**Visit note: railway signalling workshop, board rework line**

The state railway's workshop solders wired connectors and relays onto signalling boards by hand. It wants a benchtop soldering robot: four driven axes, its own wire feed, and an iron that can come in at a slant. It buys by open tender and repairs its own machines, so wear parts must be standard sizes that others also sell. With similar depots we expect 200 a year. It is a mid-priced machine.

**Work**
- Working travel 300 x 300 mm level and 100 mm vertical, plus a full turn about the vertical.
- 600 mm/s level, 300 mm/s vertical, 600 degrees/s turning. It should return to a point within 0.1 mm.
- Carrier and board together weigh up to 8 kg. The head must carry 2 kg of tooling.
- Existing carriers are up to 220 mm wide and 250 mm long, hold the board at least 25 mm up, and bolt to 16 M4 holes on a 40 mm grid.
- The iron's lean is set by hand, from upright to 30 degrees. Iron power is 150 W.
- Solder is 1 mm wire on 500 g reels, fed at up to 40 mm/s.
- The tip must be cleaned without an operator.

**Place**
- It stands indoors behind the customer's own guards, two shifts a day. Room inside: 700 wide, 650 deep, 900 high, leads included.
- Two people lift it: 55 kg at most.
- On the bench: 230 V (500 W for us), air at 4 bar in 6 mm tube, a fume extractor with 25 mm hose, and a computer with RS-232.
- Electrics to EN 60204-1. One stop button must end motion and heating, and nothing may drop when power fails.

**Our side**
We have sheet metal, welding, machining, grinding, printing and assembly in house. Outside we use foundries, moulders, extruders, platers, spring makers and board assemblers.

---

**What the boards and the bench ask**

The table side moves 8 kg of carrier plus about 1.2 kg of table. The head I estimate at 7.8 kg, or 9.8 kg with 2 kg of tooling. Soldering itself pushes with only a few newtons, so acceleration, weight and stiffness set the sizes. The guards allow 700 x 650 x 900 mm, which rules out long overhangs.

**Moving the board or moving the bridge**

A bridge that travels over a fixed table would keep the carrier still. But columns, beam and cross axis come to about 13 kg, and with the loaded head one motor would push some 23 kg. A table that runs fore and aft under a fixed bridge leaves 9.2 kg on one axis and 9.8 kg on the other, so both can use the same drive.

For the bridge I compare one column with two. A column is a 35 x 100 mm extrusion, and about 480 mm of it stands between the base joint and the beam's centre. Across its thin side I is about 275,000 mm4. One column, free at its top, bends 125 x 480³ / (3 x 69,000 x 275,000) = 0.24 mm under the drive's rated 125 N. Two columns held square by the beam bend 0.03 mm. I take two, 395 mm apart. Dowels set the beam's height, and steel tie plates keep the joints shut.

**One level axis, built twice**

A screw of 10 mm lead would need 3,600 rpm for 600 mm/s, which is too fast for a plain stepper. A 20-tooth pulley of 3 mm pitch gives 60 mm a turn, so 600 rpm. A 2 N m NEMA 23 motor holds 2 / 0.00955 = 209 N. I count on 125 N at half speed: 125 / 9.8 = 12.8 m/s² for the head. The 15 mm belt is good for 15 x 20 = 300 N.

Each axis has two 12 mm rails 40 mm apart, with four blocks. The head's 96 N, taken at the turning axis 128 mm in front of the rail seats, loads a block with 96 x 128 / 40 / 2 = 154 N. The belt runs 137 mm behind that axis, so starting at 125 N adds 125 x 137 / 35.2 / 2 = 243 N. On the table, all 8 kg at the carrier's end, 125 mm out and 40 mm off centre, puts about 200 N on a block. Blocks of this size are rated in kilonewtons.

One rail lies against a milled shoulder and the other is set from it. Polyurethane buffers stand 1 mm beyond each end of the stroke.

**Lifting the iron but not its turning motor**

The simple way is to carry the turning motor on the vertical slide. I leave it in the head instead and turn a hollow 13 mm ball spline, which slides through its nuts. That spares the lift a motor of about 0.28 kg, and the heater lead passes down the shaft.

The slide, feeder, reel, shaft and iron weigh about 2.8 kg. With 2 kg of tooling the lift holds 4.8 x 9.81 = 47 N. The Z motor gives 0.9 / 0.00764 = 118 N at standstill and 85 N at half speed, which leaves 38 N, or 7.9 m/s². Only this axis can fall, so only its motor has a power-off brake.

The turning stage is 16 to 48 teeth: 0.4 x 3 = 1.2 N m peak, 0.8 N m at half speed. Shaft, iron and tooling are 2.8 kg; taken 80 mm off the axis they have 0.018 kg m², so 0.8 N m brings them to 600 degrees/s in about 0.24 s. A fixed stop would cost part of the full turn. So the pulley's screw pushes a loose 4 mm pin to either end of a slot, which lets the shaft pass 180 degrees each way before it stops.

**Iron, lean and wire**

The iron hangs from a curved plate that slides in a channel and is clamped by two screws, from upright to 30 degrees. A hinge at the tip would stand in the work. The iron floats 5 mm along its own axis. Its spring has 0.41 N/mm and is compressed 5 mm, so it presses with 2 N, rising to 4 N, and the iron's own weight adds to that.

The tip stands 12 mm beyond the arc's centre. At 30 degrees it is therefore 6 mm off the turning axis, and X and Y must correct for that.

The feeder rides on the slide, so the feed tube keeps its curve as the iron goes down. A sprung bearing pinches the wire against a knurled 10 mm roller: 10.8 N x 35.5 / 21.5 = 18 N. At 570 degrees/s the roller feeds about 50 mm/s.

**A cleaner beside the carrier**

A wet sponge needs an operator and a brush wears, while air is already on the bench. An air jet in a box at the left strips the tip, and a drawer catches the waste. The box takes room: it ends 117 mm left of centre. A 220 mm carrier in the middle of the table reaches 110 mm, which leaves 7 mm. The air hose therefore comes up through the deck in front of the box. Beside the box it would stand about 100 mm left of centre, and push such a carrier one row of holes, 40 mm, to the right, onto 12 screws instead of 16.

**What 200 a year pays for**

Casting or moulding tools would be spread over too few machines. Long pieces with one section (columns, beam, axis beds, covers) are extruded, and milled only where they need seats, true ends or windows. The two axes share one bed, which doubles its number. Head covers, console and most base panels are laser-cut steel sheet, folded where needed and painted; the floor is galvanised. Blocks and carriages are milled from 6061, mostly in two set-ups. Idler shafts and knobs are turned. The pendant's shells are sintered nylon, which needs no mould.

Belts, bearings, guides, feed wheel, motors, spline, drivers and temperature controller are bought.

**Leads and the stop circuit**

Leads rise inside the left column. Five go on through a drag chain to the head. Four of the head's leads hang in open loops to the slide.

The stop button drops a safety relay, which cuts the motor drivers, the air valve and the heater's enable line; the Z brake then closes. Rear panel, floor, frame and deck each have an earth screw.

**Order of building, and getting back in**

The base frame comes first, then left column, beam and right column. Both axes are built and tensioned on the bench and bolted in whole. The X module is 394 mm long, so it goes in between the columns without touching them. The head is built on its plate, and the iron goes on near the end.

For service, with the feet and twelve screws out, the floor comes away downward with most of the electronics. The X belt's draw bolts are reached through holes in the right column. A tip is changed by one knurled nut.

**Check against the brief**

- Size: met for the machine and its own leads. 612 x 559 x 809 mm, 567 mm deep over the extractor's spigot, and about 600 mm deep with the rear leads. The extractor's hose has 83 mm behind its spigot to turn in, so it must bend to a radius of about 70 mm; to be tested.
- Mass: about 47 kg by estimate, against 55 kg; to be weighed.
- Travel: missed across the table. The axes give 300 x 300 x 100 mm and 360 degrees, but about 33 mm at the left end lies over the cleaner. Over a board 25 mm up, an iron that leans 30 degrees to the left also needs about 98 mm between tip and box, since its needle adjuster stands out on that side, lower than the box's top. So it can't reach the left 91 mm of a 220 mm carrier; there it must lean another way. Are the 267 mm that are left enough for carriers of 220 mm?
- Speeds: the drives have force to spare at half speed; full speed is to be tested.
- Return within 0.1 mm: to be tested. This is the main risk. The axes have no encoders, and 0.1 mm is only 0.6 degrees of the motor.
- 8 kg on the table: met by drive, belt and guides.
- 2 kg on the head: the lift has the force; sag at the tip is to be tested.
- Carriers: met. One of 220 mm fits in the middle of the table, on all 16 holes, with 7 mm to spare beside the cleaner. The tip comes down to 17.6 mm above the table, or 16 mm upright, against 25 mm. The 16 M4 holes are there.
- Lean: the arc gives 0 to 30 degrees. Upright, the heater lead's plug has only 26 mm under the shaft; one that fits there with the lead's bend must be chosen before release; to be tested. The tip shifts 6 mm sideways between the ends, so points must be taught again.
- Wire: met, about 50 mm/s against 40, from 500 g reels.
- Tip cleaning: the cycle needs no operator once the cleaner has been set under the tip by hand; how clean it gets the tip is to be tested.
- Power: met. 9 A at 24 V is 216 W, and with the 150 W iron 366 W before losses. The 500 W allowed leave 134 W for those.
- Air, 25 mm extractor hose and RS-232: met. The rear panel has a fitting for 6 mm tube and a 9-pin D-sub socket, the valve is rated for 8 bar against 4, and the spigot is 25 mm across.
- Stop, and no drop: provided for by relay and brake; to be tested, as is EN 60204-1. The brake must hold 47 x 0.00764 = 0.36 N m; its rating is still to be fixed.
- Two shifts: to be tested. Bearings are shielded and guide blocks wiped, but nothing is sealed against liquid.
- Standard wear parts: met for belts, bearings and guides; missed for the cleaner's flap, which is our own. The feed roller is a bought knurled wheel with a 5 mm bore, since one of our own would be a wear part that nobody else sells; it is 10 mm across, so that the wire runs straight past it. May the workshop cut the flap from stock 1.5 mm silicone sheet? A second source for ball spline, feed wheel, tip, heater cartridge, feed needle and feed tube is still to be confirmed.
- Price: not costed. The many milled pieces are where it would come down.

One more trade-off: the needle's knobs sit close to the hot barrel, so the wire is aimed with the iron switched off. The barrel stays hot for a while even then, so a hot-surface label beside the knobs says how long to wait before touching them; that time has still to be measured on the barrel.

To the buyer: we will not release the machine until that time has been measured and printed on the label.

design.py (build123d, millimetres) builds the pieces and their assembly, and ends with product, the parts list, where each made piece names the folder of its shop programs. Its other words: bodies: what moves as one, the first standing still; joins: how the copies of a body hold; joints: a tree, each at 0 in the pose drawn; stops: copies that meet at the end of a range; loops: pins that close a linkage; couples: gears, screws, belts and cables; followers: pushed along until they touch; springs: their two ends; cables: drawn only; order: each copy with the way it comes from, and how far; show: about six seconds of the product at work; pushed: stays until it is moved on; bends: pressed aside as the other moves; carries: the load of its use; yearly: how many are made in a year; spec: the ratings, loads, sizes and flows of such a product; drives: what moves each axis; tools: tool points with their payload; tolerances: datums, sizes and fits that matter, by piece. Part 1 of 5:

FILE: design.py
"""Four-axis benchtop soldering robot: Y table, X bridge, Z and R head, wire feeder and tilted iron.

The file runs: sizes, modelling helpers, layout (places, screws and order of assembly), pieces, assembly, product.
Pieces that are used once are drawn about the datum of their unit; turned and repeated ones about their own origin."""

import math
from collections import namedtuple
from contextlib import contextmanager

from build123d import *


# ---------------------------------------------------------------- sizes

# Base
SHEET, BEND_R = 1.5, 1.5
BASE_HALF, BASE_DEPTH, BASE_Z, DECK_Z = 227, 450, 38, 148
UNDER_DECK = DECK_Z - SHEET
FRONT_DEPTH = 23
FLOOR_T, FLOOR_HALF = 2, 219
MEMBER_W, MEMBER_WALL, MEMBER_WEBS = 24, 4, (66, 102)
BAR_W, BAR_H = 40, 30
FOOT_D, FRONT_FOOT_Y, REAR_FOOT = 55, 46, (208, 411)
CONSOLE_HALF, CONSOLE_DEPTH, CONSOLE_KNEE, CONSOLE_TOP = 196, 53, 96, 128
CONSOLE_SLOPE = math.degrees(math.atan2(CONSOLE_TOP - CONSOLE_KNEE, CONSOLE_DEPTH))
BUTTON_X, BUTTON_D, PANEL_MID = 168, 16, -30
LCD_X, LCD_SIZE = -11.5, (53, 40)
PANEL_KEY = 10
PANEL_KEYS = [(x, PANEL_MID + 13.5 * k) for x in (53, 69.5, 82.5, 95.5, 108.5, 125) for k in (-1, 0, 1)] + [(39, PANEL_MID + 7), (39, PANEL_MID - 7)]
PANEL_POSTS, PANEL_DROP = [(-43, PANEL_MID), (24, PANEL_MID), (135, PANEL_MID)], 6
STOP_AT, PORT_AT, PORT_SIZE = (-27, 72), (-21, 66), (30, 17)
INLET_AT, INLET_SIZE, FAN_AT, AIR_AT, SOCKET_AT, FUSE_AT = (125, 75), (48, 28), (-125, 88), (-80, 65), (75, 70), (75, 110)
AIR_HOLE, AIR_HOLE_D = (-123, 110), 7.5  # in front of the cleaner, so that a 220 mm carrier passes beside its box
DATA_AT, DATA_SCREW = {"host": (-50, 60), "controller": (-50, 84)}, 12.5  # D-sub 9 to IEC 60807
DATA_WINDOW, DATA_TAPER = (18.4, 10.4), 10  # the plug's D-shaped shell passes it; width at half height

# Columns and bridge
SPAN_HALF, COLUMN_W, COLUMN_Y, COLUMN_D, CAP_T = 197.5, 35, 350, 100, 6
COLUMN_WEBS, COLUMN_GROOVES, DUCT_Y = (372, 414), (395, 432), 429.5
BEAM_Z, BEAM_H, RECESS_H = 582, 120, 90
BEAM_TOP = BEAM_Z + BEAM_H / 2
DUCT_IN, DUCT_OUT, DUCT_D = 124, 624, 20
TIE_T, TIE_RISE, TIE_HOLES = 5, 43.5, (-27.5, -9.5, 9.5, 27.5)
BEAM_DOWELS, BEAM_PADS, PAD_H = ((COLUMN_WEBS[0], BEAM_Z - 52.5), (408.5, BEAM_Z + 39)), (30, 42), 1  # the pads are milled for the X bed

# Linear module of X and Y: x along the travel, z up from the rail seat
STROKE, OVERTRAVEL = 300, 1  # the buffers stand so far beyond each end of the working strokes of X and Y
BUFFER_W, BUFFER_H, BUFFER_L, BUFFER_PROUD, BUFFER_Z, BUFFER_ROOM = 25, 5, 8, 4, 13.5, 2  # BUFFER_ROOM: a side, for the bulge
BED_HALF, BED_T, BED_END, LAND = 41, 31, 187.5, 1.5
TROUGH_HALF, TROUGH_DEPTH = 13.5, 26
BED_SCREW_Y, BED_SCREWS = 35, [154.5 - 57.5 * k for k in range(6)]
RAIL_Y, RAIL_LENGTH, RAIL_PITCH, GUIDE_H, BLOCK_STEP = 20, 374, 25, 13, 17.6  # MGN12
RAIL_W, RAIL_PLAY, BLOCK_RELIEF = 12, 0.5, 2  # one rail lies against its shoulder, and the other is set from it
BLOCK_HOLES = [(a * 7.5, b * 10) for a in (-1, 1) for b in (-1, 1)]
MOTOR_U, IDLER_U, SENSOR_U, FLAG_Y, LEAD_U = -168, 177, -146, -2.5, -114
BELT_PITCH, BELT_T, PITCH_LINE = 3, 1.2, 0.38  # all belts are 3GT, good for 20 N a mm of width
PULLEY_TEETH, PINION_TEETH, WHEEL_TEETH = 20, 16, 48  # X, Y and the idlers; Z and R motors; R sleeve
PULLEY_R, PINION_R, WHEEL_R = (round(teeth * BELT_PITCH / (2 * math.pi) - PITCH_LINE, 2) for teeth in (PULLEY_TEETH, PINION_TEETH, WHEEL_TEETH))
BELT_W, BELT_LOW, MM_PER_TURN = 15, -16.5, PULLEY_TEETH * BELT_PITCH
BELT_MID = BELT_LOW + BELT_W / 2
CLAMP_U, CLAMP_L, CLAMP_STEM, JAW_T = 4.5, 15, (FLAG_Y + SHEET / 2, 4.75), 4.25
GRIP_HALF, GRIP_T, GRIP_SCREWS = 11.7, 2.5, [(a * 5, b * 9.3) for a in (-1, 1) for b in (-1, 1)]  # the plate that squeezes a belt
GROOVE_D, GROOVE_DEPTH, GROOVES = 2, 1.2, [BELT_PITCH * k for k in range(-2, 3)]  # for a belt's teeth
SLIDE_T, LOCK_T, DRAW_Y, LOCK_AT, IDLER_H = 7, 4.5, 8, (-22, 0), 18
KEY_WINDOW = 26, 31  # half width and front edge of the deck's window for the key on the Y belt's draw bolts
CARRIAGE_HALF, CARRIAGE_T = BED_END - BUFFER_PROUD - STROKE / 2 - OVERTRAVEL, 5
END_T, COVER_Z, COVER_HALF, COVER_SCREW_Y = 10, 20, 33, 26.5
END_GAP = 0.5  # at each end, for sawn lengths: the X module and its cover go in between the columns, the Y cover between its caps
MODULE_END = BED_END + END_T - END_GAP
NEMA23, NEMA17, PILOT_23 = 47.14 / 2, 31 / 2, 38.2
X_SEAT_Y, Y_MIDDLE = 373, 245
CHEEK_Y, CHEEK_Z, CHEEK_SCREW_U = 38.5, 29, 38
Y_COVER_HALF, Y_COVER_Z, Y_COVER_END, Y_CAP_T = 67, 30, 219, 6
APRON_HALF, APRON_T = 57, 5
TABLE_Y, TABLE_SIZE, TABLE_Z, TABLE_T, TABLE_GRID = 292, (160, 164), 34, 10, 40
SADDLE_Y, SADDLE_HALF = 73.5, 47

# Head: origin on the floor under the R axis
HEAD_X, HEAD_Y = -150, 245
HEAD_HALF, HEAD_FRONT, HEAD_REAR, HEAD_BOTTOM, HEAD_STEP, HEAD_TOP = 48, -29, 168, 519, 648, 809
FACET_W, FACET_D = 14, 6
COVER_PLAY = 0.25  # a side, for the paint and the folding
INSIDE = HEAD_HALF - SHEET - COVER_PLAY
PLATE_BACK = X_SEAT_Y - CHEEK_Z - HEAD_Y
PLATE_T = 10
PLATE_FRONT = PLATE_BACK - PLATE_T
BOTTOM_Z, HOUSING_Z, HOUSING_TOP, HOUSING_HALF = 520, 530, 578, 25
SHELF_Z, SHELF_T = 651, 8
Z_STROKE, KEY_Y, KEY_T, KEY_Z, KEY_H = 100, 24, 6, 652, 37
Z_OVERTRAVEL, KEY_ROOM = 2, 3  # from each end of the stroke to the buffer, and from there to the end of the keys' slots
Z_RAIL_X, Z_RAIL_MID, Z_RAIL_LENGTH, Z_BLOCK = -8, 650, 155, 699
Z_BLOCK_L, Z_BLOCK_HOLES = 45.4, [(a * 10, b * 10) for a in (-1, 1) for b in (-1, 1)]  # MGN12H
Z_MOTOR, Z_IDLER_Z, Z_BELT_Y, Z_BELT_W, Z_MM_PER_TURN = (18, 775), 584.5, 70.5, 9, PINION_TEETH * BELT_PITCH
Z_RUN_X = Z_MOTOR[0] - PINION_R
Z_IDLER_X = Z_RUN_X + PULLEY_R
Z_PLATE_X, Z_PLATE_Y, Z_PLATE_Z = (-32, 7), (67, PLATE_FRONT - GUIDE_H), 686
ARM_Z, ARM_TOP, LEG_X = 712, 726, (36, 45)
ARM_PLAY = 0.5  # the Z arm stands clear of the guide block, so that the spline can centre it
ARM_BACK = Z_PLATE_Y[1] - ARM_PLAY
R_MOTOR, R_PLATE_T, R_BELT_Z, R_TAKE_UP = (-14, 48.2), 3, 587.6, 3  # the motor slides to tension its belt
DOG_D, DOG_Y, DOG_SLIDE = 4, 21.6, 4.5  # the loose pin of the R stop: diameter, place of its slot, and way to each side
SPLINE_D, SHAFT_BOTTOM, JOURNAL_Z, FLAG_Z, SHAFT_TOP = 13, 489, 720, 733, 742
SHAFT_FLAT = 4.2  # clocks the home flag
SLEEVE_Z, NUT_Z, NUT_L, SLEEVE_D, NUT_D = 520.5, 522.5, 36, 30, 24
SLEEVE_TOP = NUT_Z + 2 * NUT_L
WAVE_H = 1.5  # the wave washer that preloads the sleeve's bearings, as fitted
WHEEL_FOOT = HOUSING_TOP + WAVE_H
HEAD_BOARD_HOLES = [(a * 30, b * 20) for a in (-1, 1) for b in (-1, 1)]
CABLE_PORT_X, BRACKET_TUBE, BRACKET_WALL, TERMINAL_AT = -30, (60, 30), 3, (14, 724)
LOOP_R = 15  # the loops of the slide's leads
PLATE_PORTS = {"slide": (37, 700, 16), "motor": (-39, 678, 10)}  # x, z, diameter

# Drag chain and fume hose
LINK, LINK_H, LINK_W, LINK_BEND, CHAIN_Y, LOOP_X = 31, 23, 44, 30, 440, 94
LYING, ROLLING = 4, 12
HOSE_AT, HOSE_PITCH, HOSE_D = (-12, 229, 515), 17.5, 44
HOSE_BALL, HOSE_BORE, HOSE_NECK, HOSE_FLANGE = 38, 30, 37, 8
HOSE_HEADINGS = [(9 + 5 * k, 18.5 - 0.3 * k) for k in range(12)]  # each segment: degrees from plumb, and from the front toward the right

# Spool and feeder, about the head's datum
FEED_PLATE_X, FEED_PLATE_T = 50, 6
FEED_X = FEED_PLATE_X + FEED_PLATE_T
WIRE_X, WIRE_Y, WIRE_D, NIP_Z, ROLLER_D = 85.5, 35, 1, 623, 10
BITE = 0.1  # of the rollers into the wire
ROLLER_X, PINCH_X = WIRE_X - (ROLLER_D + WIRE_D - BITE) / 2, WIRE_X + (ROLLER_D + WIRE_D - BITE) / 2
FEEDER_Z, FEEDER_TOP, FEEDER_LIP, FEEDER_FRONT, FEEDER_WALL, FEEDER_BACK, FEEDER_RIGHT = 589.5, 648, 6, 27, 41, 49, 116
LEVER_X, LEVER_PIVOT, LEVER_TOP, LEVER_RANGE = 101, 601.5, 641, [-2.4, 2.75]
LEVER_PLAY = 0.1  # a side, along its shoulder screw
PINCH_SPRING_AT, KNOB_Y, FEEDER_POST = (33.5, 637), 38, FEEDER_RIGHT - 6
FERRULE_D, FERRULE_L, OUTLET_FLANGE = 6, 14, (14, 5)
SPOOL_AT, SPOOL_X, SPOOL_L, SPOOL_D, WINDING_D, SPINDLE_D = (64.5, 749), 71, 70, 68, 58, 12
GUIDE_Z = (688, 705)

# Tool: origin at the centre of the arc; the iron's own frame leans by TILT
ARC_Z, TILT = 320, 30
ARC_IN, ARC_SLOT, ARC_OUT, ARC_Y, ARC_T, ARC_START = 141, 153, 165, 17, 6, -16.5
SHOE_ANGLES = (-13, -8.4)
CLAMP_Z, CLAMP_H, CLAMP_HALF = SHAFT_BOTTOM - ARC_Z, 17.5, 10
HANGER_X, TOOL_BACK = (-41, -16), 31
BODY_HALF, BODY_FRONT, BODY_S, POCKET_S, FLOAT = 14.5, 11, (54, 139, 163), (58, 133), 5
IRON_BLOCK_S, IRON_RAIL_HOLES, SPRING_Y, LUG_S, CARRIER_Y, POCKET_Y, IRON_GUIDE_H = 92, (-26, -6, 14), 18, 118, 8.8, 24, 10
BARREL_D, GAS_S, GRIP_S, HANDLE_S, TIP_S = 14, 61, (71, 83), (85, 137), -12
RING_S, RING_ARM, RING_SCREW_U = (44, 51), (7.5, 10.8), 13.5
NEEDLE_ROOM, ADJUST_Y, BEHIND, LINK_Y = 4.5, (8.5, 16.5), (16.5, 20.5), (8.5, 12.5)  # the adjuster lies behind the needle, which can swing past it
ADJUST_MID = sum(ADJUST_Y) / 2
HOT_LABEL = (27.7, 62), (10, 16)  # on the front of the upper adjuster block, beside its knobs
ROCKER_PIVOT, ROCKER_LOCK, LINK_PIVOT, NEEDLE_AT, NEEDLE_RISE = (29.5, 48.5), (38.5, 66), (41.5, 28.5), (47.5, 14.2), 2
UPPER_END, UPPER_ARM, BOSS_U, BOSS_S, UPRIGHT_U, LOWER_S, SIDE_S, SIDE_TIP = 47, 59.5, (35, 45), (46, 55.5), (51.5, 58.5), 38, 51, 39
SWIVEL_AT, AIM_SPRING_U, AIM_SEATS = (40.5, 25), 42, (1, 2.5)
SHOULDER_D, SHOULDER_L, END_PLAY = 4, 8, 0.05  # ISO 7379 screws carry the pinch lever and the lower adjuster block

# Coil springs
Spring = namedtuple("Spring", "d wire coils free fitted")
SPRINGS = {
    "Iron spring": Spring(6, 0.5, 8, 22, POCKET_S[1] - LUG_S + 2),
    "Pinch spring": Spring(4, 0.6, 8, 12, FEEDER_POST - LEVER_X),  # 11 N, which is 18 N on the wire
    "Aim spring": Spring(3.2, 0.4, 7, 11, UPPER_ARM - BOSS_S[1] + sum(AIM_SEATS)),
    "Side spring": Spring(6, 0.6, 3, 10, UPRIGHT_U[0] - BOSS_U[1]),
}

# Cleaner, pendant and temperature controller
MOUNT_X, MOUNT_Y, MOUNT_W, MOUNT_H, MOUNT_SLOTS = -149, (163, 380), 80, 20, (-30, -10, 10, 30)
BOX_AT, BOX_HALF, BOX_L, BOX_H, BOX_FRONT_T, LID_T = (-154.5, 187), 36, 112, 60, 4, 10
SLOT_LIP, NUT_TONGUE, BOX_NUT_L = 1.8, 1.2, 80
BOX_BASE_T, RUNNER_T, RUNNER_X, FLAP_Y, FLAP_SIZE, FLAP_T = 4, 6, 24, 38, (52, 54), 1.5
RUNNER_H = BOX_BASE_T + SHEET + RUNNER_T
LID_SKIN, LID_PINS, MAGNET_AT = 3, (-28, 20), (-3.5, 27)  # the pins stand unevenly, so that the lid fits one way only
STEM_AT, NOZZLE_Z = (-5, -7), 54
NOZZLE_AIM, NOZZLE_RISE = 10, 8  # degrees to the right and upward, toward the tip
PENDANT_Z, PENDANT_WIDE, PENDANT_NARROW, PENDANT_SEAM, PENDANT_T, PENDANT_WALL = (280, 388, 404, 485), 45, 38, 18, 37, 2.5
PENDANT_SOCKET = 0, PENDANT_Z[0], 10
FACE_T, TAPE_T = 1.5, 0.5  # the face lies on foam tape
CRADLE_T, CRADLE_H = 3, 18
PENDANT_KEYS = [(13.5 * (i - 1.5), 298 + 11.7 * k) for i in range(4) for k in range(8)]
PENDANT_KEY, PENDANT_LCD, PENDANT_LCD_Z = (10.5, 9), (64, 44), 432
PENDANT_BOSSES = [(s * x, z) for s in (-1, 1) for x, z in ((37, 477), (30, 287.5))]
PENDANT_POSTS = [(s * 31, z) for s in (-1, 1) for z in (304, 378, 464)]
CONTROLLER_AT, CONTROLLER_SIZE, BRACKET_T = (322, 140), (95, 178, 192), 3
CONTROLLER_KEYS = [(47.5 + 23 * i, z) for i in (-1, 0, 1) for z in (74, 90.5)]
CONTROLLER_LENS, CONTROLLER_LCD = ((47.5, 141.5), (63, 51)), ((47.5, 140), (47, 36))
BOARD_T = 1.6
MOTION_SIZE, MOTION_HOLES = (160, 90), [(a * 75, b * 40) for a in (-1, 1) for b in (-1, 1)]
PLUGS = {  # centres of the keyed headers on each board
    "Motion board": {**{axis: (-60 + 16 * k, 37) for k, axis in enumerate(("X", "Y", "Z", "R", "feed"))}, "X home": (19, 37), "Y home": (33, 37), "head": (54, 37), "power": (68, 14),
                     "pendant": (-55, -37), "panel": (-25, -37), "valve": (18, -37), "fan": (34, -37), "relay": (50, -37), "host": (-68, 22), "controller": (-68, 12)},
    "Head board": {"Z in": (-15, 17), "R in": (0, 17), "feed in": (15, 17), "signals": (-21, 6), "Z motor": (21, 6), "R motor": (-24, -6), "feed motor": (24, -6),
                   "Z home": (-14, -17), "R home": (0, -17), "wire": (14, -17)},
    "Panel board": {"link": (-10, PANEL_MID), "left start": (-30, PANEL_MID - 12), "right start": (10, PANEL_MID - 12)},
    "Pendant board": {"link": (0, 408)},
}
PLUG_H = 6.5

# Standard parts
PITCH = {2: 0.4, 2.5: 0.45, 3: 0.5, 4: 0.7, 5: 0.8, 6: 1, 8: 1.25, 10: 1.5}
CLEARANCE = {2: 2.4, 2.2: 2.5, 2.5: 2.9, 2.9: 3.3, 3: 3.4, 4: 4.5, 5: 5.5, 6: 6.6, 10: 11}
CAP_HEAD = {2: 3.8, 2.5: 4.5, 3: 5.5, 4: 7, 5: 8.5, 6: 10}
DOWEL_L = 10
DIAMOND_GRIP, DIAMOND_PLAY, DIAMOND_LAND = 0.02, 0.05, 0.8  # shank over size, head under size, width of the head's two lands
SEAT_GRIP, IDLER_GRIP = 0.02, 0.01  # N7 seats for the outer rings
CLINCH = {3: (4.2, 6.3, 1.5), 4: (5.4, 7.9, 2)}  # shank, body, height
STANDARD = {"Cap screw": "ISO4762", "Button screw": "ISO7380", "Flat screw": "ISO10642", "Set screw": "ISO4026", "Tapping screw": "TAPPING"}

# ---------------------------------------------------------------- modelling helpers

RIGHT, REAR, UP, LEFT, FRONT, DOWN = (1, 0, 0), (0, 1, 0), (0, 0, 1), (-1, 0, 0), (0, -1, 0), (0, 0, -1)
CUT, KEEP, BOTH = Mode.SUBTRACT, Mode.INTERSECT, (-1, 1)
WAY = {"X": RIGHT, "Y": REAR, "Z": UP}


def about(middle, half):
    return middle - half, middle + half


def polar(r, angle):
    """A point at an angle from the second axis toward the first."""
    return r * math.sin(math.radians(angle)), r * math.cos(math.radians(angle))


def across(axis, at):
    """The sketch plane across an axis: (y, z) for X, (x, z) for Y, (x, y) for Z."""
    return {"X": Plane.YZ.offset(at), "Y": Plane.XZ.offset(-at), "Z": Plane.XY.offset(at)}[axis]


def outline(corners):
    """A face through corners (u, v) or (u, v, radius)."""
    if sum(a[0] * b[1] - b[0] * a[1] for a, b in zip(corners, corners[1:] + corners[:1])) < 0:
        corners = corners[::-1]
    face = Face(Wire.make_polygon([c[:2] for c in corners]))
    for radius in sorted({c[2] for c in corners if len(c) > 2}):
        spots = [Vector(c[:2]) for c in corners if c[2:] == (radius,)]
        face = face.fillet_2d(radius, [v for v in face.vertices() if any((Vector(v) - s).length < 1e-6 for s in spots)])
    return face


def oblong(us, vs, radius=0):
    return [(us[i], vs[k], radius)[:3 if radius else 2] for i, k in ((0, 0), (1, 0), (1, 1), (0, 1))]


def window(centre, size, radius=0):
    return oblong(about(centre[0], size[0] / 2), about(centre[1], size[1] / 2), radius)


def mirrored(half):
    """The whole outline from its right half."""
    return half + [(-c[0], *c[1:]) for c in half[::-1]]


def folded(path, t=SHEET, r=BEND_R):
    """The section of a bent sheet: one face runs along path, and the metal lies to its left."""
    ways = [(Vector(b) - Vector(a)).normalized() for a, b in zip(path, path[1:])]
    near, far = [], []
    for point, before, after in zip(path, ways[:1] + ways, ways + ways[-1:]):
        shift = Vector(UP).cross(before + after) * (t / (1 + before.dot(after)))
        turn = before.cross(after).Z
        radii = ((), ()) if abs(turn) < 1e-9 else ((r + t,), (r,)) if turn > 0 else ((r,), (r + t,))
        near.append((*point, *radii[0]))
        far.append((point[0] + shift.X, point[1] + shift.Y, *radii[1]))
    return near + far[::-1]


def prism(axis, corners, span, mode=Mode.ADD):
    extrude(across(axis, min(span)) * outline(corners), max(span) - min(span), dir=WAY[axis], mode=mode)


def block(xs, ys, zs, mode=Mode.ADD):
    prism("Z", oblong(xs, ys), zs, mode)


def rods(axis, centres, d, span, mode=Mode.ADD):
    plane = across(axis, min(span))
    add([Solid.make_cylinder(d / 2, max(span) - min(span), Plane(plane.from_local_coords(c), z_dir=WAY[axis])) for c in centres], mode=mode)


def rod(axis, centre, d, span, mode=Mode.ADD):
    rods(axis, [centre], d, span, mode)


def turned(profile, mode=Mode.ADD):
    """Revolves (diameter, z) corners about z."""
    revolve(Plane.XZ * outline([(d / 2, z) for d, z in profile]), Axis.Z, mode=mode)


def hexagon(flats):
    return [polar(flats / math.sqrt(3), 30 + 60 * k) for k in range(6)]


# kind: "plain", "pointed" (blind, with the drill's cone), "reamed", "dowel" (reamed, and drilled 0.6 deeper), "tapped" (depth is that of the thread) or "sunk" (a 90 degree cone of diameter d); way points out of the work
Hole = namedtuple("Hole", "kind at way d depth")
HOLES, DRILLING = {}, {}


def hole(kind, at, way, d, depth):
    return Hole(kind, Vector(at), Vector(way), d, depth)


def drill(part, piece, *own, bought=False):
    """Cuts the holes of the piece's screws, and its own. A thread goes through where too little metal would stay under it."""
    blank, holes, tools = part.part, [], []
    for h in [*HOLES.get(piece, {}).values(), *own]:
        plane = Plane(h.at, z_dir=-h.way)
        if h.kind == "tapped":
            pitch = PITCH[h.d]
            depth = h.depth + (0.5 if bought else round(1.5 * pitch + 0.2, 1))
            exits = [(p - h.at).dot(-h.way) for p, normal in blank.find_intersection_points(Axis(h.at, -h.way)) if normal.dot(h.way) < 0]
            wall = min([e for e in exits if e > 0.2], default=0)
            if not bought and wall < depth + 2 * pitch + 0.3 * h.d + 1:
                depth = wall + 0.8
            elif not bought:
                tools.append(Solid.make_cylinder((h.d - pitch) / 2, depth + 2 * pitch, plane))
            h = h._replace(depth=depth)
        elif h.kind == "pointed":
            tools.append(Solid.make_cone(h.d / 2, 0, 0.3 * h.d, plane.offset(h.depth)))
        elif h.kind == "dowel":
            tools.append(Solid.make_cylinder(h.d / 2 - 0.1, h.depth + 0.6, plane))
        tools.append(Solid.make_cone(h.d / 2, h.d / 2 - h.depth, h.depth, plane) if h.kind == "sunk" else Solid.make_cylinder(h.d / 2, h.depth, plane))
        holes.append(h)
    for batch in ([t for t in tools[k::3]] for k in range(3)):
        if batch:
            add(batch, mode=CUT)
    DRILLING[piece] = blank, holes


# ---------------------------------------------------------------- layout helpers

PLACES, BODIES, JOINS, PRESSED_IN, OPEN_STEPS = {}, {"frame": []}, [], {}, [[]]
SHORT_GRIP = set()  # screws that clamp less than their diameter: they are bought with a nylon locking patch to DIN 267-28


def place(piece, at, body="frame"):
    PLACES.setdefault(piece, []).append(at)
    name = f"{piece}-{len(PLACES[piece])}"
    BODIES.setdefault(body, []).append(name)
    return name


def where(copy):
    piece, number = copy.rsplit("-", 1)
    return PLACES[piece][int(number) - 1]


def body_of(copy):
    return next(body for body, copies in BODIES.items() if copy in copies)


def point(frame, at):
    return [round(v, 3) for v in (frame * Pos(at)).position]


def heading(frame, way):
    return [round(v, 6) for v in (frame * Pos(way)).position - frame.position]


def facing(at, way):
    return Location(Plane(at, z_dir=way))


def fit(copies, frame, way, travel=40, **more):
    OPEN_STEPS[-1].append({"put": [copies] if isinstance(copies, str) else copies, "from": heading(frame, way), "travel": travel, **more})


def fit_along(copy, frame, *moves):
    OPEN_STEPS[-1].append({"put": [copy], "path": [heading(frame, move) for move in moves]})


def put(piece, frame, way, body="frame", at=Pos(), travel=40):
    """Places a copy, and fits it as the next step of the assembly."""
    copy = place(piece, frame * at, body)
    fit(copy, frame, way, travel)
    return copy


def lay(piece, at, body="frame", how="wound"):
    """A belt that is laid over its pulleys, or a link of the chain."""
    copy = place(piece, at, body)
    OPEN_STEPS[-1].append({"put": [copy], "in_place": how})
    return copy


@contextmanager
def aside(name, frame, way, travel=60):
    """What is put inside this block is built on the bench, and fitted as one."""
    OPEN_STEPS.append([])
    yield
    steps = OPEN_STEPS.pop()
    OPEN_STEPS[-1].append({"group": name, "steps": steps})
    fit("@" + name, frame, way, travel)


def bore(copy, frame, kind, at, way, d, depth):
    """Notes a hole in a copy, in the coordinates of its piece."""
    local = where(copy).inverse() * frame
    at, way = point(local, at), heading(local, way)
    HOLES.setdefault(copy.rsplit("-", 1)[0], {})[kind, d, *(round(v, 2) for v in at + way)] = hole(kind, at, way, d, depth)


def press_in(piece, sheet, frame, at, way, shank, t):
    """A clinch nut or standoff that stands out of a sheet toward way; at lies on the sheet's face."""
    through = piece.startswith("Standoff")
    copy = place(piece, frame * facing(Vector(at) - Vector(way) * (t if through else 0), way), body_of(sheet))
    bore(sheet, frame, "plain", at, way, shank, t)
    JOINS.append([copy, sheet, "press"])  # the sheet flows into its groove
    PRESSED_IN.setdefault(sheet, {}).setdefault((tuple(heading(frame, way)), 4), []).append(copy)
    return copy


def screws(piece, frame, spots, way, grip, through, into, sunk=0, clinch=0):
    """Screws whose heads bear at spots and look toward way, with their holes. grip: from the head to the thread;
    sunk: depth of the counterbore; clinch: thickness of the sheet that carries a clinch nut; into: None for a nut of its own."""
    d, length = map(float, piece.split()[-1].lstrip("M").split("x"))
    through, out, copies = [through] if isinstance(through, str) else through, Vector(way), []
    if grip < d and not piece.startswith("Tapping"):
        SHORT_GRIP.add(piece)
    for spot in map(Vector, spots):
        copies.append(place(piece, frame * facing(spot, way), body_of(into or through[0])))
        for copy in through:
            bore(copy, frame, "plain", spot + out * sunk, way, CLEARANCE[d], grip + sunk)
        if sunk:
            bore(through[0], frame, "plain", spot + out * sunk, way, CAP_HEAD[d] + 0.5, sunk)
        if piece.startswith("Flat"):
            bore(through[0], frame, "sunk", spot, way, 2.24 * d, (2.24 * d - CLEARANCE[d]) / 2)
        if clinch:
            press_in(f"Clinch nut M{d:g}", into, frame, spot - out * (grip + clinch), -out, CLINCH[d][0], clinch)
        elif piece.startswith("Tapping"):
            bore(into, frame, "plain", spot - out * grip, way, round(0.8 * d, 1), length - grip + 0.6)
        elif into:
            bore(into, frame, "tapped", spot - out * grip, way, d, length - grip)
    fit(copies, frame, way, length + sunk + 3)
    return copies


def dowels(d, frame, spots, way, into, proud=DOWEL_L / 2, diamond=True):
    """Pins that stand out of a face; gives what bores their holes in the piece that comes onto them.
    The second of a pair is a diamond pin, whose lands stand across the line to the first: the holes' distance may be 0.1 off."""
    feet = [Vector(spot) - Vector(way) * (DOWEL_L - proud) for spot in spots]
    pins = [place(f"Diamond pin {d}", frame * Location(Plane(foot, x_dir=foot - feet[0], z_dir=way)), body_of(into)) if k and diamond
            else place(f"Dowel {d}", frame * facing(foot, way), body_of(into)) for k, foot in enumerate(feet)]
    PRESSED_IN.setdefault(into, {}).setdefault((tuple(heading(frame, way)), DOWEL_L), []).extend(pins)
    JOINS.extend([pin, into, "press"] for pin in pins)  # driven into H7

    def holes(copy, out=-Vector(way), depth=proud + 0.5):
        for spot in spots:
            bore(copy, frame, "dowel", spot, out, d, depth)
        return copy

    holes(into, way, DOWEL_L - proud)
    return holes


def shoulder_screw(frame, spot, way, into):
    """A pivot whose shoulder seats at spot."""
    bore(into, frame, "tapped", spot, way, 3, 7)
    return put("Shoulder screw", frame, way, body_of(into), facing(spot, way), 20)


def set_screw(piece, frame, spot, way, into, under=0):
    """A set screw whose top lies at spot, under the face by so much. Those in pulleys and the feed roller get threadlocker, as do the screws of rails, carriages and motors."""
    d, length = map(float, piece.split()[-1].lstrip("M").split("x"))
    bore(into, frame, "tapped", Vector(spot) + Vector(way) * under, way, d, length + under)
    return put(piece, frame, way, body_of(into), facing(spot, way), length + max(under, 0) + 2)


def pair(piece, parts, frame, bodies, way, at=Pos(), travel=30):
    """The fixed and the moving part of a bought unit."""
    copies = [place(f"{piece} {part}", frame * at, body) for part, body in zip(parts, bodies)]
    fit(copies, frame, way, travel)
    return copies


def square(centre, half, z):
    return [(centre[0] + a * half, centre[1] + b * half, z) for a in BOTH for b in BOTH]


def with_hardware(steps):
    """The order, with each piece's clinch nuts, standoffs and pins pressed in on the bench before the piece is fitted."""
    order = []
    for step in steps:
        if "group" in step:
            step = {**step, "steps": with_hardware(step["steps"])}
        elif (copy := step["put"][0]) in PRESSED_IN:
            pressed = [{"put": copies, "from": list(way), "travel": travel} for (way, travel), copies in PRESSED_IN[copy].items()]
            order.append({"group": copy.lower() + " with hardware", "steps": [{"put": [copy]}, *pressed]})
            step = {**step, "put": ["@" + order[-1]["group"]]}
        order.append(step)
    return order


# ---------------------------------------------------------------- layout: datums of the units

BASE = Pos()
PANEL = Pos(0, 0, CONSOLE_TOP) * Rot(CONSOLE_SLOPE, 0, 0)
Y_AXIS = Pos(0, Y_MIDDLE, DECK_Z) * Rot(0, 0, -90)
X_AXIS = Pos(0, X_SEAT_Y, BEAM_Z) * Rot(90, 0, 0)
TABLE = Y_AXIS * Pos(Y_MIDDLE - TABLE_Y, 0, 0)
HEAD = Pos(HEAD_X, HEAD_Y, 0)
TOOL = HEAD * Pos(0, 0, ARC_Z)
IRON = TOOL * Rot(0, TILT, 0)
NEEDLE = IRON * Pos(NEEDLE_AT[0], 0, NEEDLE_AT[1]) * Rot(0, 90 - TILT - NEEDLE_RISE, 0)
MOUNT = Pos(MOUNT_X, 0, DECK_Z)
CLEANER = Pos(*BOX_AT, DECK_Z + MOUNT_H)
OUTER_X, COLUMN_BACK = SPAN_HALF + COLUMN_W, COLUMN_Y + COLUMN_D
PENDANT = Location(Plane((-OUTER_X - CRADLE_T, sum(COLUMN_WEBS) / 2, 0), x_dir=FRONT, z_dir=LEFT))
CONTROLLER = Pos(OUTER_X + BRACKET_T, *CONTROLLER_AT)
MEMBER_X, BAY_HALF = SPAN_HALF - MEMBER_W / 2, SPAN_HALF - MEMBER_W
BAR_TOP, BAR_US = DECK_Z - BED_T, (BED_SCREWS[0], BED_SCREWS[4])
MOTOR_PARTS, RINGS = ("stator", "rotor"), ("outer ring", "inner ring")

# ---------------------------------------------------------------- layout: base frame, console and columns

floor = put("Floor", BASE, UP)
members = [put("Side member", BASE, UP, at=Pos(s * MEMBER_X, 0, 0)) for s in BOTH]
for s, member in zip(BOTH, members):
    screws("Button screw M4x12", BASE, [(s * MEMBER_X, y, BASE_Z - FLOOR_T) for y in (110, 235, 360)], DOWN, FLOOR_T, floor, member)

EARTH_AT, FLOOR_EARTH, FRAME_EARTH, DECK_EARTH = (150, 118), (150, 382), (355, MEMBER_WEBS[1]), (50, 390)


def earth_point(frame, into, clinch=0, sheet=()):
    """A lug and a toothed washer on bare metal, under a screw of their own; sheet: a panel that the screw passes."""
    put("Toothed washer", frame, UP, travel=10)
    lug = put("Earth lug", frame, UP, at=Pos(0, 0, 0.5), travel=10)
    screws("Button screw M4x8", frame, [(0, 0, 1.5)], UP, 1.5 + SHEET * len(sheet), [lug, *sheet], into, clinch=clinch)


earth_point(Pos(*FLOOR_EARTH, BASE_Z), floor, FLOOR_T)
earth_point(facing((BAY_HALF, *FRAME_EARTH), LEFT), members[1])
JOINS.append([put("Duct bush", BASE, RIGHT, at=facing((-BAY_HALF, DUCT_Y, DUCT_IN), RIGHT), travel=30), members[0], "snap"])

with aside("front", BASE, FRONT):
    front_plate = put("Front plate", BASE, FRONT)
    JOINS.append([put("Front top", BASE, UP), front_plate, "weld"])  # TIG, dressed flush
for s, member in zip(BOTH, members):
    screws("Button screw M5x12", BASE, [(s * MEMBER_X, 0, z) for z in MEMBER_WEBS], FRONT, SHEET, front_plate, member)

with aside("console", BASE, FRONT):
    console = put("Console", BASE, FRONT)
    for s, side in zip(BOTH, ("Left", "Right")):
        JOINS.append([put(f"{side} console end", BASE, (s, 0, 0)), console, "weld"])  # TIG, dressed flush
    JOINS.append([put("Panel bezel", PANEL, UP), console, "glue"])
    with aside("panel", PANEL, DOWN, 9):
        panel_board = put("Panel board", PANEL, DOWN, at=Pos(0, 0, -PANEL_DROP - BOARD_T))
        JOINS.append([put("Panel display", PANEL, UP, at=Pos(LCD_X, PANEL_MID, -PANEL_DROP)), panel_board, "solder"])
        put("Panel key mat", PANEL, UP, at=Pos(0, 0, -PANEL_DROP))
    OPEN_STEPS[-1][-1] = {"put": ["@panel"], "path": [heading(PANEL, (0, 0, -4)), [0, 0, -22], [0, 70, 0]]}
    for spot in PANEL_POSTS:
        press_in("Standoff M3x6", console, PANEL, (*spot, -SHEET), DOWN, CLINCH[3][0], SHEET)
    screws("Button screw M3x6", PANEL, [(*spot, -PANEL_DROP - BOARD_T) for spot in PANEL_POSTS], DOWN, BOARD_T, panel_board, None)
    for s in BOTH:
        put("Start button", PANEL, UP, at=Pos(s * BUTTON_X, PANEL_MID, 0))
        fit_along(place("Button nut", PANEL * Pos(s * BUTTON_X, PANEL_MID, -SHEET - 3)), PANEL, (0, 0, -24))
    put("Stop button", BASE, RIGHT, at=facing((CONSOLE_HALF, *STOP_AT), RIGHT))
    put("Button nut", BASE, LEFT, at=facing((CONSOLE_HALF - SHEET - 3, *STOP_AT), RIGHT), travel=24)
    JOINS.append([put("Pendant port", BASE, RIGHT, at=Pos(-CONSOLE_HALF, *PORT_AT), travel=20), "Left console end-1", "glue"])
screws("Button screw M3x6", BASE, [(x, SHEET, z) for x in (-150, -70, 70, 150) for z in (BASE_Z + 10, CONSOLE_TOP - 14)], REAR, SHEET, front_plate, console, clinch=SHEET)


def erect(s, side, member, *locators):
    """A column goes on sideways, onto its dowels."""
    base_pins = dowels(4, BASE, [(s * SPAN_HALF, 385, z) for z in MEMBER_WEBS], (s, 0, 0), member)
    column = put(f"{side} column", BASE, (s, 0, 0))
    for locate in (base_pins, *locators):
        locate(column)
    screws("Cap screw M6x35", BASE, [(s * BAY_HALF, y, z) for y in COLUMN_WEBS for z in MEMBER_WEBS], (-s, 0, 0), MEMBER_W, member, column)
    return column


def tie(s, column):
    for k in BOTH:
        strap = put("Tie plate", BASE, REAR, at=Pos(s * SPAN_HALF, COLUMN_BACK, BEAM_Z + k * TIE_RISE))
        for xs, into in ((TIE_HOLES[:2], beam), (TIE_HOLES[2:], column)):
            screws("Cap screw M5x12", where(strap), [(s * x, TIE_T, 0) for x in xs], REAR, TIE_T, strap, into)


# Two pins in each milled end of the beam set its height and carry the head; the tie plates keep the joints shut.
columns = [erect(-1, "Left", members[0])]
locate = dowels(4, BASE, [(-SPAN_HALF, *spot) for spot in BEAM_DOWELS], RIGHT, columns[0])
beam = locate(put("Beam", BASE, RIGHT, travel=20))
tie(-1, columns[0])
columns.append(erect(1, "Right", members[1], dowels(4, BASE, [(SPAN_HALF, *spot) for spot in BEAM_DOWELS], RIGHT, beam)))
tie(1, columns[1])
for s, member, column in zip(BOTH, members, columns):
    for (x, y), into in (((MEMBER_X, FRONT_FOOT_Y), member), (REAR_FOOT, column)):
        bore(floor, BASE, "plain", (s * x, y, BASE_Z), UP, CLEARANCE[10], FLOOR_T)
        bore(into, BASE, "tapped", (s * x, y, BASE_Z), DOWN, 10, 16)
        with aside(f"foot {s} {y}", BASE, DOWN, 25):
            put("Levelling foot", BASE, DOWN, at=Pos(s * x, y, 0))
            put("Foot nut", BASE, UP, at=Pos(s * x, y, BASE_Z - FLOOR_T - 8.4))

# ---------------------------------------------------------------- layout: electronics in the base

# The floor is their tray: with the feet and its twelve screws out, it comes away downward. The supply's terminals and the board's motor plugs stand clear of the cross bars.
DRIVER_XS, SMALL_DRIVER_XS, DRIVER_Y, SUPPLY_AT, RELAY_AT, VALVE_AT, MOTION_AT = (-150, -110, -70), (-28, 6), 205, (107, 255), (70, 55), (-85, 375), (-85, 80)
for piece, xs, reach in (("Axis driver", DRIVER_XS, 56), ("Small driver", SMALL_DRIVER_XS, 39.5)):
    for x in xs:
        driver = put(piece, BASE, UP, at=Pos(x, DRIVER_Y, BASE_Z))
        screws("Button screw M3x8", BASE, [(x, DRIVER_Y + s * reach, BASE_Z + 3) for s in BOTH], UP, 3, driver, floor, clinch=FLOOR_T)
supply = put("Power supply", BASE, UP, at=Pos(*SUPPLY_AT, BASE_Z))
screws("Button screw M4x6", BASE, [(SUPPLY_AT[0] + a * 25, SUPPLY_AT[1] + b * 75, BASE_Z - FLOOR_T) for a in BOTH for b in BOTH], DOWN, FLOOR_T, floor, supply)
for piece, (x, y), reach in (("Safety relay", RELAY_AT, 36), ("Air valve", VALVE_AT, 17)):
    unit = put(piece, BASE, UP, at=Pos(x, y, BASE_Z))
    screws("Button screw M3x8", BASE, [(x + s * reach, y, BASE_Z + 3) for s in BOTH], UP, 3, unit, floor, clinch=FLOOR_T)
MOTION = Pos(*MOTION_AT, BASE_Z - FLOOR_T + 10)
motion_board = put("Motion board", MOTION, UP)
for spot in MOTION_HOLES:
    press_in("Standoff M3x10", floor, MOTION, (*spot, FLOOR_T - 10), UP, CLINCH[3][0], FLOOR_T)
screws("Button screw M3x6", MOTION, [(*spot, BOARD_T) for spot in MOTION_HOLES], UP, BOARD_T, motion_board, None)

bars = [put("Cross bar", BASE, UP, at=Pos(0, Y_MIDDLE - u, BAR_TOP), travel=70) for u in BAR_US]
for s, member in zip(BOTH, members):
    for u, bar in zip(BAR_US, bars):
        screws("Cap screw M6x35", BASE, [(s * SPAN_HALF, Y_MIDDLE - u + k, MEMBER_WEBS[1]) for k in (-11, 11)], (s, 0, 0), MEMBER_W, member, bar)

BACK_IN = BASE_DEPTH - SHEET
with aside("rear panel", BASE, REAR):
    rear_panel = put("Rear panel", BASE, REAR)
    inlet = put("Mains inlet", BASE, REAR, at=Pos(INLET_AT[0], BASE_DEPTH, INLET_AT[1]), travel=50)
    screws("Button screw M3x8", BASE, [(INLET_AT[0], BASE_DEPTH + 3, INLET_AT[1] + s * 21) for s in BOTH], REAR, 3, inlet, rear_panel, clinch=SHEET)
    fan = put("Fan", BASE, FRONT, at=Pos(FAN_AT[0], BACK_IN, FAN_AT[1]))
    for x, z, _ in square(FAN_AT, 25, 0):
        screws("Button screw M4x20", BASE, [(x, BASE_DEPTH, z)], REAR, SHEET + 15, [rear_panel, fan], None)
        put("Nut M4", BASE, FRONT, at=facing((x, BACK_IN - 15, z), FRONT), travel=8)
    for piece, (x, z) in (("Air inlet", AIR_AT), ("Heater socket", SOCKET_AT), ("Fuse holder", FUSE_AT)):
        put(piece, BASE, REAR, at=facing((x, BASE_DEPTH, z), REAR))
        put("Button nut", BASE, FRONT, at=facing((x, BACK_IN, z), FRONT), travel=34)
    for x, z in DATA_AT.values():
        data_socket = put("Data socket", BASE, FRONT, at=Pos(x, BACK_IN, z), travel=20)
        screws("Button screw M3x6", BASE, [(x + s * DATA_SCREW, BASE_DEPTH, z) for s in BOTH], REAR, SHEET, rear_panel, data_socket)
    earth_point(facing((EARTH_AT[0], BACK_IN, EARTH_AT[1]), FRONT), rear_panel, SHEET)
for s, member in zip(BOTH, members):
    screws("Button screw M5x12", BASE, [(s * MEMBER_X, BASE_DEPTH, z) for z in MEMBER_WEBS], REAR, SHEET, rear_panel, member)

# ---------------------------------------------------------------- layout: deck and the cleaner's mount

with aside("deck", BASE, UP, 130):
    deck = put("Deck", BASE, UP)
    JOINS.append([put("Deck grommet", BASE, UP, at=Pos(*AIR_HOLE, DECK_Z), travel=10), deck, "snap"])
    apron = put("Y apron", BASE, UP)
    screws("Button screw M4x6", BASE, [(s * 50, y, UNDER_DECK) for s in BOTH for y in (45, 180, 290, 430)], DOWN, SHEET, deck, apron)
    earth_point(facing((*DECK_EARTH, UNDER_DECK), DOWN), apron, sheet=[deck])
    mount = put("Cleaner mount", MOUNT, UP)
    screws("Button screw M4x8", BASE, [(MOUNT_X, y, UNDER_DECK) for y in (190, 345)], DOWN, SHEET, deck, mount)
    BOX_NUT = Pos(MOUNT_X + MOUNT_SLOTS[1], BOX_AT[1] + BOX_L / 2, DECK_Z + MOUNT_H - SLOT_LIP)
    box_nut = put("Double T-nut", BOX_NUT, FRONT, "cleaner", travel=130)
    STOP_SCREWS = (324, 340)
    side_nuts = [put("T-nut", MOUNT, FRONT, at=Pos(SLOT_LIP - MOUNT_W / 2, y, MOUNT_H / 2) * Rot(0, -90, 0), travel=200) for y in STOP_SCREWS[::-1]]
    mount_stop = put("Mount stop", MOUNT, LEFT)
    for y, nut in zip(STOP_SCREWS[::-1], side_nuts):
        screws("Flat screw M4x10", MOUNT, [(-MOUNT_W / 2 - 5, y, MOUNT_H / 2)], LEFT, 5 + SLOT_LIP - NUT_TONGUE, mount_stop, nut)
    mount_cap = put("Mount end cap", MOUNT, FRONT)
    JOINS.append([mount_cap, mount, "press"])  # its round peg has crush ribs
screws("Button screw M4x6", BASE, [(s * 212.5, y, BASE_Z - FLOOR_T) for s in BOTH for y in (70, 185, 300)], DOWN, FLOOR_T, floor, deck, clinch=SHEET)

# ---------------------------------------------------------------- layout: the linear modules of Y and X


def bearing_pair(piece, frame, housing, shaft_body, width, length, between, between_body):
    """Two bearings pressed into the ends of a housing, with a spacer between their inner or their outer rings."""
    for z, way in ((0, DOWN), (length - width, UP)):
        if z:
            put(between, frame, UP, between_body, Pos(0, 0, width), length)
        JOINS.append([pair(f"{piece} bearing", RINGS, frame, (body_of(housing), shaft_body), way, Pos(0, 0, z), width + 3)[0], housing, "press"])


def idler(name, frame, body):
    """Idler on its tension slide; frame: on the slide's underside, x toward the draw bolts."""
    with aside(name, frame, UP):
        slide = put("Tension slide", frame, UP, body)
        JOINS.append([put("Idler shaft", frame, UP, body), slide, "press"])
        with aside(name + " wheel", frame, UP, 25):
            wheel = put("Idler", frame, UP, name, Pos(0, 0, SLIDE_T + 1))
            bearing_pair("Idler", frame * Pos(0, 0, SLIDE_T + 1), wheel, body, 5, IDLER_H, "Idler spacer", body)
        put("Idler clip", frame, RIGHT, body, Pos(0, 0, SLIDE_T + 1 + IDLER_H), 8)
    return slide


def lock(slide, into):
    put("Washer", where(slide), UP, body_of(into), Pos(*LOCK_AT, LOCK_T), 10)
    screws("Button screw M4x10", where(slide), [(*LOCK_AT, LOCK_T + 0.8)], UP, LOCK_T + 0.8, [], into)

def home_sensor(frame, on):
    sensor = put("Home sensor", frame, UP, body_of(on))
    screws("Cap screw M3x5", frame, [(s * 8, 0, 2) for s in BOTH], UP, 2, sensor, on)


def buffer(piece, frame, at, way, on):
    copy = put(piece, frame, way, body_of(on), facing(at, -Vector(way)), 4)
    JOINS.append([copy, on, "glue"])
    return copy


def squeeze(frame, clamp, flag=None):
    """The plate behind a belt and its screws; frame: in the middle of the clamp's grooved face, x along the belt, z out of the face."""
    grip = put("Belt plate", frame, UP, body_of(clamp), Pos(0, 0, BELT_T), 8)
    long = [spot for spot in GRIP_SCREWS if flag and spot[1] < 0]
    for piece, spots, depth, through in (("Cap screw M2.5x16", long, PULLEY_R - FLAG_Y + SHEET / 2, [flag]), ("Button screw M2.5x8", [spot for spot in GRIP_SCREWS if spot not in long], JAW_T, [])):
        if spots:
            screws(piece, frame, [(*spot, -depth) for spot in spots], DOWN, depth + BELT_T, [*through, clamp], grip)


def module(name, frame, carriage_piece, moving, u):
    """Bed, motor, belt, rails and carriage of one axis; u: where the carriage stands."""
    bed = put("Axis bed", frame, UP)
    stator, rotor = pair("Axis motor", MOTOR_PARTS, frame, ("frame", name + " rotor"), DOWN, Pos(MOTOR_U, 0, -BED_T))
    screws("Cap screw M4x12", frame, square((MOTOR_U, 0), NEMA23, -BED_T - 5), DOWN, 5, stator, bed)
    home_sensor(frame * Pos(SENSOR_U, FLAG_Y, -TROUGH_DEPTH), bed)
    pulley = put("Axis pulley", frame, UP, name + " rotor", Pos(MOTOR_U, 0, BELT_LOW))
    set_screw("Set screw M4x4", frame, (MOTOR_U - 7.5, 0, BELT_LOW - 5), LEFT, pulley, 0.5)
    slide = idler(name + " idler", frame * Pos(IDLER_U, 0, -TROUGH_DEPTH), "frame")
    end = put("End block", frame, RIGHT)
    screws("Cap screw M4x12", frame, [(BED_END + 5, s * 22, -18) for s in BOTH], RIGHT, 5, end, bed, sunk=5 - END_GAP)
    at = frame * Pos(u, 0, 0)
    with aside(name + " clamp", frame, UP):  # it is screwed onto the belt on the bench, and goes in with it
        clamp = put("Belt clamp", at, UP, moving, Pos(CLAMP_U, 0, 0))
        flag = put("Axis flag", at, FRONT, moving, Pos(CLAMP_U, 0, 0))
        squeeze(at * Pos(CLAMP_U, PULLEY_R, BELT_MID) * Rot(-90, 0, 0), clamp, flag)
    lay("Axis belt", frame)
    screws("Cap screw M4x16", frame, [(BED_END + 5, s * DRAW_Y, SLIDE_T / 2 - TROUGH_DEPTH) for s in BOTH], RIGHT, BED_END + 5 - IDLER_U - 8, end, slide, sunk=5 - END_GAP)
    lock(slide, bed)  # the draw bolts only set the belt, whose pull keeps them tight; this screw holds the slide
    blocks = []
    for s in BOTH[::-1]:  # the datum rail first
        rail = put("Rail", frame, UP, at=Pos(0, s * RAIL_Y, 0))
        screws("Cap screw M3x10", frame, [(2 * RAIL_PITCH * (k - 3.5), s * RAIL_Y, 3.5) for k in range(8)], UP, 3.5, [], bed)
        blocks += [put("Guide block", frame, LEFT, moving, Pos(u + k * BLOCK_STEP, s * RAIL_Y, 0), u + 230) for k in (1, -1)]
    post = put("Cover post", frame, UP)
    screws("Cap screw M3x20", frame, [(-BED_END - END_T / 2, s * 19, 14) for s in BOTH], UP, 14, post, bed, sunk=COVER_Z - 14)
    stops = [put("Axis buffer", frame, UP, at=Rot(0, 0, turn), travel=10) for turn in (180, 0)]
    JOINS.extend([stop, on, "glue"] for stop, on in zip(stops, (post, end)))
    carriage = put(carriage_piece, at, UP, moving)
    for copy in blocks:
        screws("Flat screw M3x8", where(copy), [(*spot, GUIDE_H + CARRIAGE_T) for spot in BLOCK_HOLES], UP, CARRIAGE_T, carriage, copy)
    screws("Flat screw M3x10", at, [(CLAMP_U + s * 4, sum(CLAMP_STEM) / 2, GUIDE_H + CARRIAGE_T) for s in BOTH], UP, CARRIAGE_T, carriage, clamp)
    return dict(u=u, bed=bed, ends=(post, end), stops=stops, carriage=carriage, motor=[stator, rotor], pulley=pulley, clamp=clamp)


def bolt_down(unit, frame, body, us, into, shift):
    """The bed's screws; the carriage is run aside for those that it covers."""
    for u, base in zip(us, into):
        screws("Cap screw M4x35", frame, [(u, s * BED_SCREW_Y, LAND - 5) for s in BOTH], UP, BED_T + LAND - 5, unit["bed"], base, sunk=5)
        if abs(u - unit["u"]) < SADDLE_HALF + 4:
            OPEN_STEPS[-1][-1]["aside"] = {copy: heading(frame, (shift, 0, 0)) for copy in BODIES[body]}


BED_DOWELS = [(u - 14, BED_SCREW_Y, -BED_T) for u in BAR_US]
bed_pins = [dowels(4, Y_AXIS, [spot], UP, bar) for spot, bar in zip(BED_DOWELS, bars)]
with aside("Y module", BASE, UP, 120):
    y_unit = module("Y", Y_AXIS, "Saddle", "table", Y_MIDDLE - TABLE_Y)
for locate in bed_pins:
    locate(y_unit["bed"])
table_pins = dowels(3, TABLE, [(s * 29, s * SADDLE_Y, TABLE_Z) for s in BOTH], UP, y_unit["carriage"])
bolt_down(y_unit, Y_AXIS, "table", BAR_US, bars, 80)
y_caps = []
for turn, end in zip((180, 0), y_unit["ends"]):
    y_caps.append(put("Y cap", Y_AXIS, UP, at=Rot(0, 0, turn)))
    screws("Flat screw M3x12", where(y_caps[-1]), [(BED_END + END_T / 2, s * COVER_SCREW_Y, Y_COVER_Z - 2) for s in BOTH], UP, Y_COVER_Z - 2 - COVER_Z, y_caps[-1], end)
y_cover = put("Y cover", Y_AXIS, UP)
for cap in y_caps:
    for s in BOTH:
        screws("Flat screw M3x8", where(cap), [(Y_COVER_END - 8, s * Y_COVER_HALF, COVER_Z + 4)], (0, s, 0), 3, y_cover, cap)
table = table_pins(put("Table", TABLE, UP, "table"))
screws("Cap screw M4x12", TABLE, [(a * 19, b * SADDLE_Y, TABLE_Z + 5) for a in BOTH for b in BOTH], UP, 5, table, y_unit["carriage"], sunk=TABLE_T - 5)

for s, column in zip(BOTH, columns):
    cap = put("Column cap", BASE, UP, at=Pos(s * (SPAN_HALF + COLUMN_W / 2), 0, BEAM_TOP))
    screws("Flat screw M4x12", where(cap), [(0, y, 0) for y in COLUMN_WEBS], UP, CAP_T, cap, column)

locate = dowels(4, X_AXIS, BED_DOWELS, UP, beam)
with aside("X module", BASE, FRONT, 150):
    x_unit = module("X", X_AXIS, "X carriage", "head", HEAD_X)
locate(x_unit["bed"])
head_pins = dowels(4, HEAD, [(-20, PLATE_BACK, BEAM_Z + CHEEK_Y), (9, PLATE_BACK, BEAM_Z - CHEEK_Y)], FRONT, x_unit["carriage"])
bolt_down(x_unit, X_AXIS, "head", BED_SCREWS, [beam] * len(BED_SCREWS), 80)
x_cover = put("X cover", X_AXIS, UP)
for s, end in zip(BOTH, x_unit["ends"]):
    screws("Flat screw M3x8", X_AXIS, [(s * (BED_END + END_T / 2), k * COVER_SCREW_Y, COVER_Z + 3) for k in BOTH], UP, 3, x_cover, end)
JUNCTION = Pos(-SPAN_HALF - COLUMN_W / 2, COLUMN_BACK, BEAM_Z + 2)
junction = put("Motor plug housing", JUNCTION, REAR)
screws("Cap screw M3x10", JUNCTION, [(s * 10.5, 3, 0) for s in BOTH], REAR, 3, junction, columns[0])

# ---------------------------------------------------------------- layout: head

plate = head_pins(put("Head plate", HEAD, FRONT, "head"))
screws("Cap screw M4x12", HEAD, [(a * CHEEK_SCREW_U, PLATE_FRONT + 5, BEAM_Z + b * CHEEK_Y) for a in BOTH for b in BOTH], FRONT, 5, plate, x_unit["carriage"], sunk=5)
for name, (x, z, d) in PLATE_PORTS.items():
    JOINS.append([put(f"{name.capitalize()} grommet", HEAD, REAR, "head", facing((x, PLATE_BACK, z), REAR), 15), plate, "snap"])
shelf = put("Head shelf", HEAD, REAR, "head")
screws("Cap screw M4x12", HEAD, [(x, PLATE_FRONT + 5, SHELF_Z + SHELF_T / 2) for x in (-27, 25)], FRONT, 5, plate, shelf, sunk=5)
TERMINAL = HEAD * Location(Plane((TERMINAL_AT[0], PLATE_BACK, TERMINAL_AT[1]), x_dir=RIGHT, z_dir=REAR))
screws("Button screw M3x8", TERMINAL, [(s * 16, 0, 3) for s in BOTH], UP, 3, put("Heater terminal", TERMINAL, UP, "head"), plate)
HEAD_BOARD = HEAD * Pos(0, PLATE_BACK + 33, SHELF_Z + SHELF_T + 5)
for spot in HEAD_BOARD_HOLES:
    put("Board spacer", HEAD_BOARD, UP, "head", Pos(*spot, -5), 10)
head_board = put("Head board", HEAD_BOARD, UP, "head", travel=20)
screws("Button screw M3x12", HEAD_BOARD, [(*spot, BOARD_T) for spot in HEAD_BOARD_HOLES], UP, BOARD_T + 5, head_board, shelf)

ON_PLATE = HEAD * Location(Plane((0, PLATE_FRONT, 0), x_dir=DOWN, z_dir=FRONT))  # x down, y to the right, z out of the plate
Z_DRIVE = ON_PLATE * Pos(-Z_MOTOR[1], Z_MOTOR[0], -5)
with aside("Z motor", Z_DRIVE, DOWN, 35):
    z_motor = pair("Z motor", MOTOR_PARTS, Z_DRIVE, ("head", "Z rotor"), DOWN)
    z_pulley = put("Z pulley", Z_DRIVE, UP, "Z rotor", Pos(0, 0, PLATE_FRONT + 5 - Z_BELT_Y - Z_BELT_W))
    set_screw("Set screw M4x4", where(z_pulley), (-6.8, 0, -5), LEFT, z_pulley, 1.2)
screws("Cap screw M4x10", Z_DRIVE, square((0, 0), NEMA23, -5), DOWN, 5, z_motor[0], plate)
dowels(3, ON_PLATE, [(s * 50 - Z_RAIL_MID, Z_RAIL_X - (RAIL_W + 3) / 2, 0) for s in BOTH], UP, plate, proud=2.5, diamond=False)  # the rail is pushed against them, parallel to the spline
z_rail = put("Z rail", ON_PLATE, UP, "head", Pos(-Z_RAIL_MID, Z_RAIL_X, 0))
screws("Cap screw M3x10", where(z_rail), [(RAIL_PITCH * k, 0, 3.5) for k in (-2.5, -0.5, 0.5, 2.5)], UP, 3.5, [], plate)
z_block = put("Z guide block", ON_PLATE, LEFT, "slide", Pos(-Z_BLOCK, Z_RAIL_X, 0), 55)
z_slide = idler("Z idler", ON_PLATE * Pos(-Z_IDLER_Z, Z_IDLER_X, 0), "head")
lock(z_slide, plate)
Z_FLAG_X = Z_PLATE_X[0] - SHEET / 2
home_sensor(ON_PLATE * Pos(-Z_BLOCK, Z_FLAG_X, 0), plate)
with aside("Z plate", HEAD, FRONT):
    z_plate = put("Z plate", HEAD, FRONT, "slide")
    z_flag = put("Z flag", HEAD, LEFT, "slide")
    screws("Button screw M3x6", HEAD, [(Z_PLATE_X[0] - SHEET, sum(Z_PLATE_Y) / 2, z) for z in (Z_BLOCK - 8, Z_BLOCK - 1.5)], LEFT, SHEET, z_flag, z_plate)
Z_PLATE_T = Z_PLATE_Y[1] - Z_PLATE_Y[0]
screws("Cap screw M3x12", where(z_block), [(*spot, GUIDE_H + Z_PLATE_T) for spot in Z_BLOCK_HOLES], UP, Z_PLATE_T, z_plate, z_block)
lay("Z belt", HEAD, "head")

locate = dowels(4, HEAD, [(x, PLATE_FRONT + PLATE_T / 2, HOUSING_Z) for x in (-16, 33)], DOWN, plate)
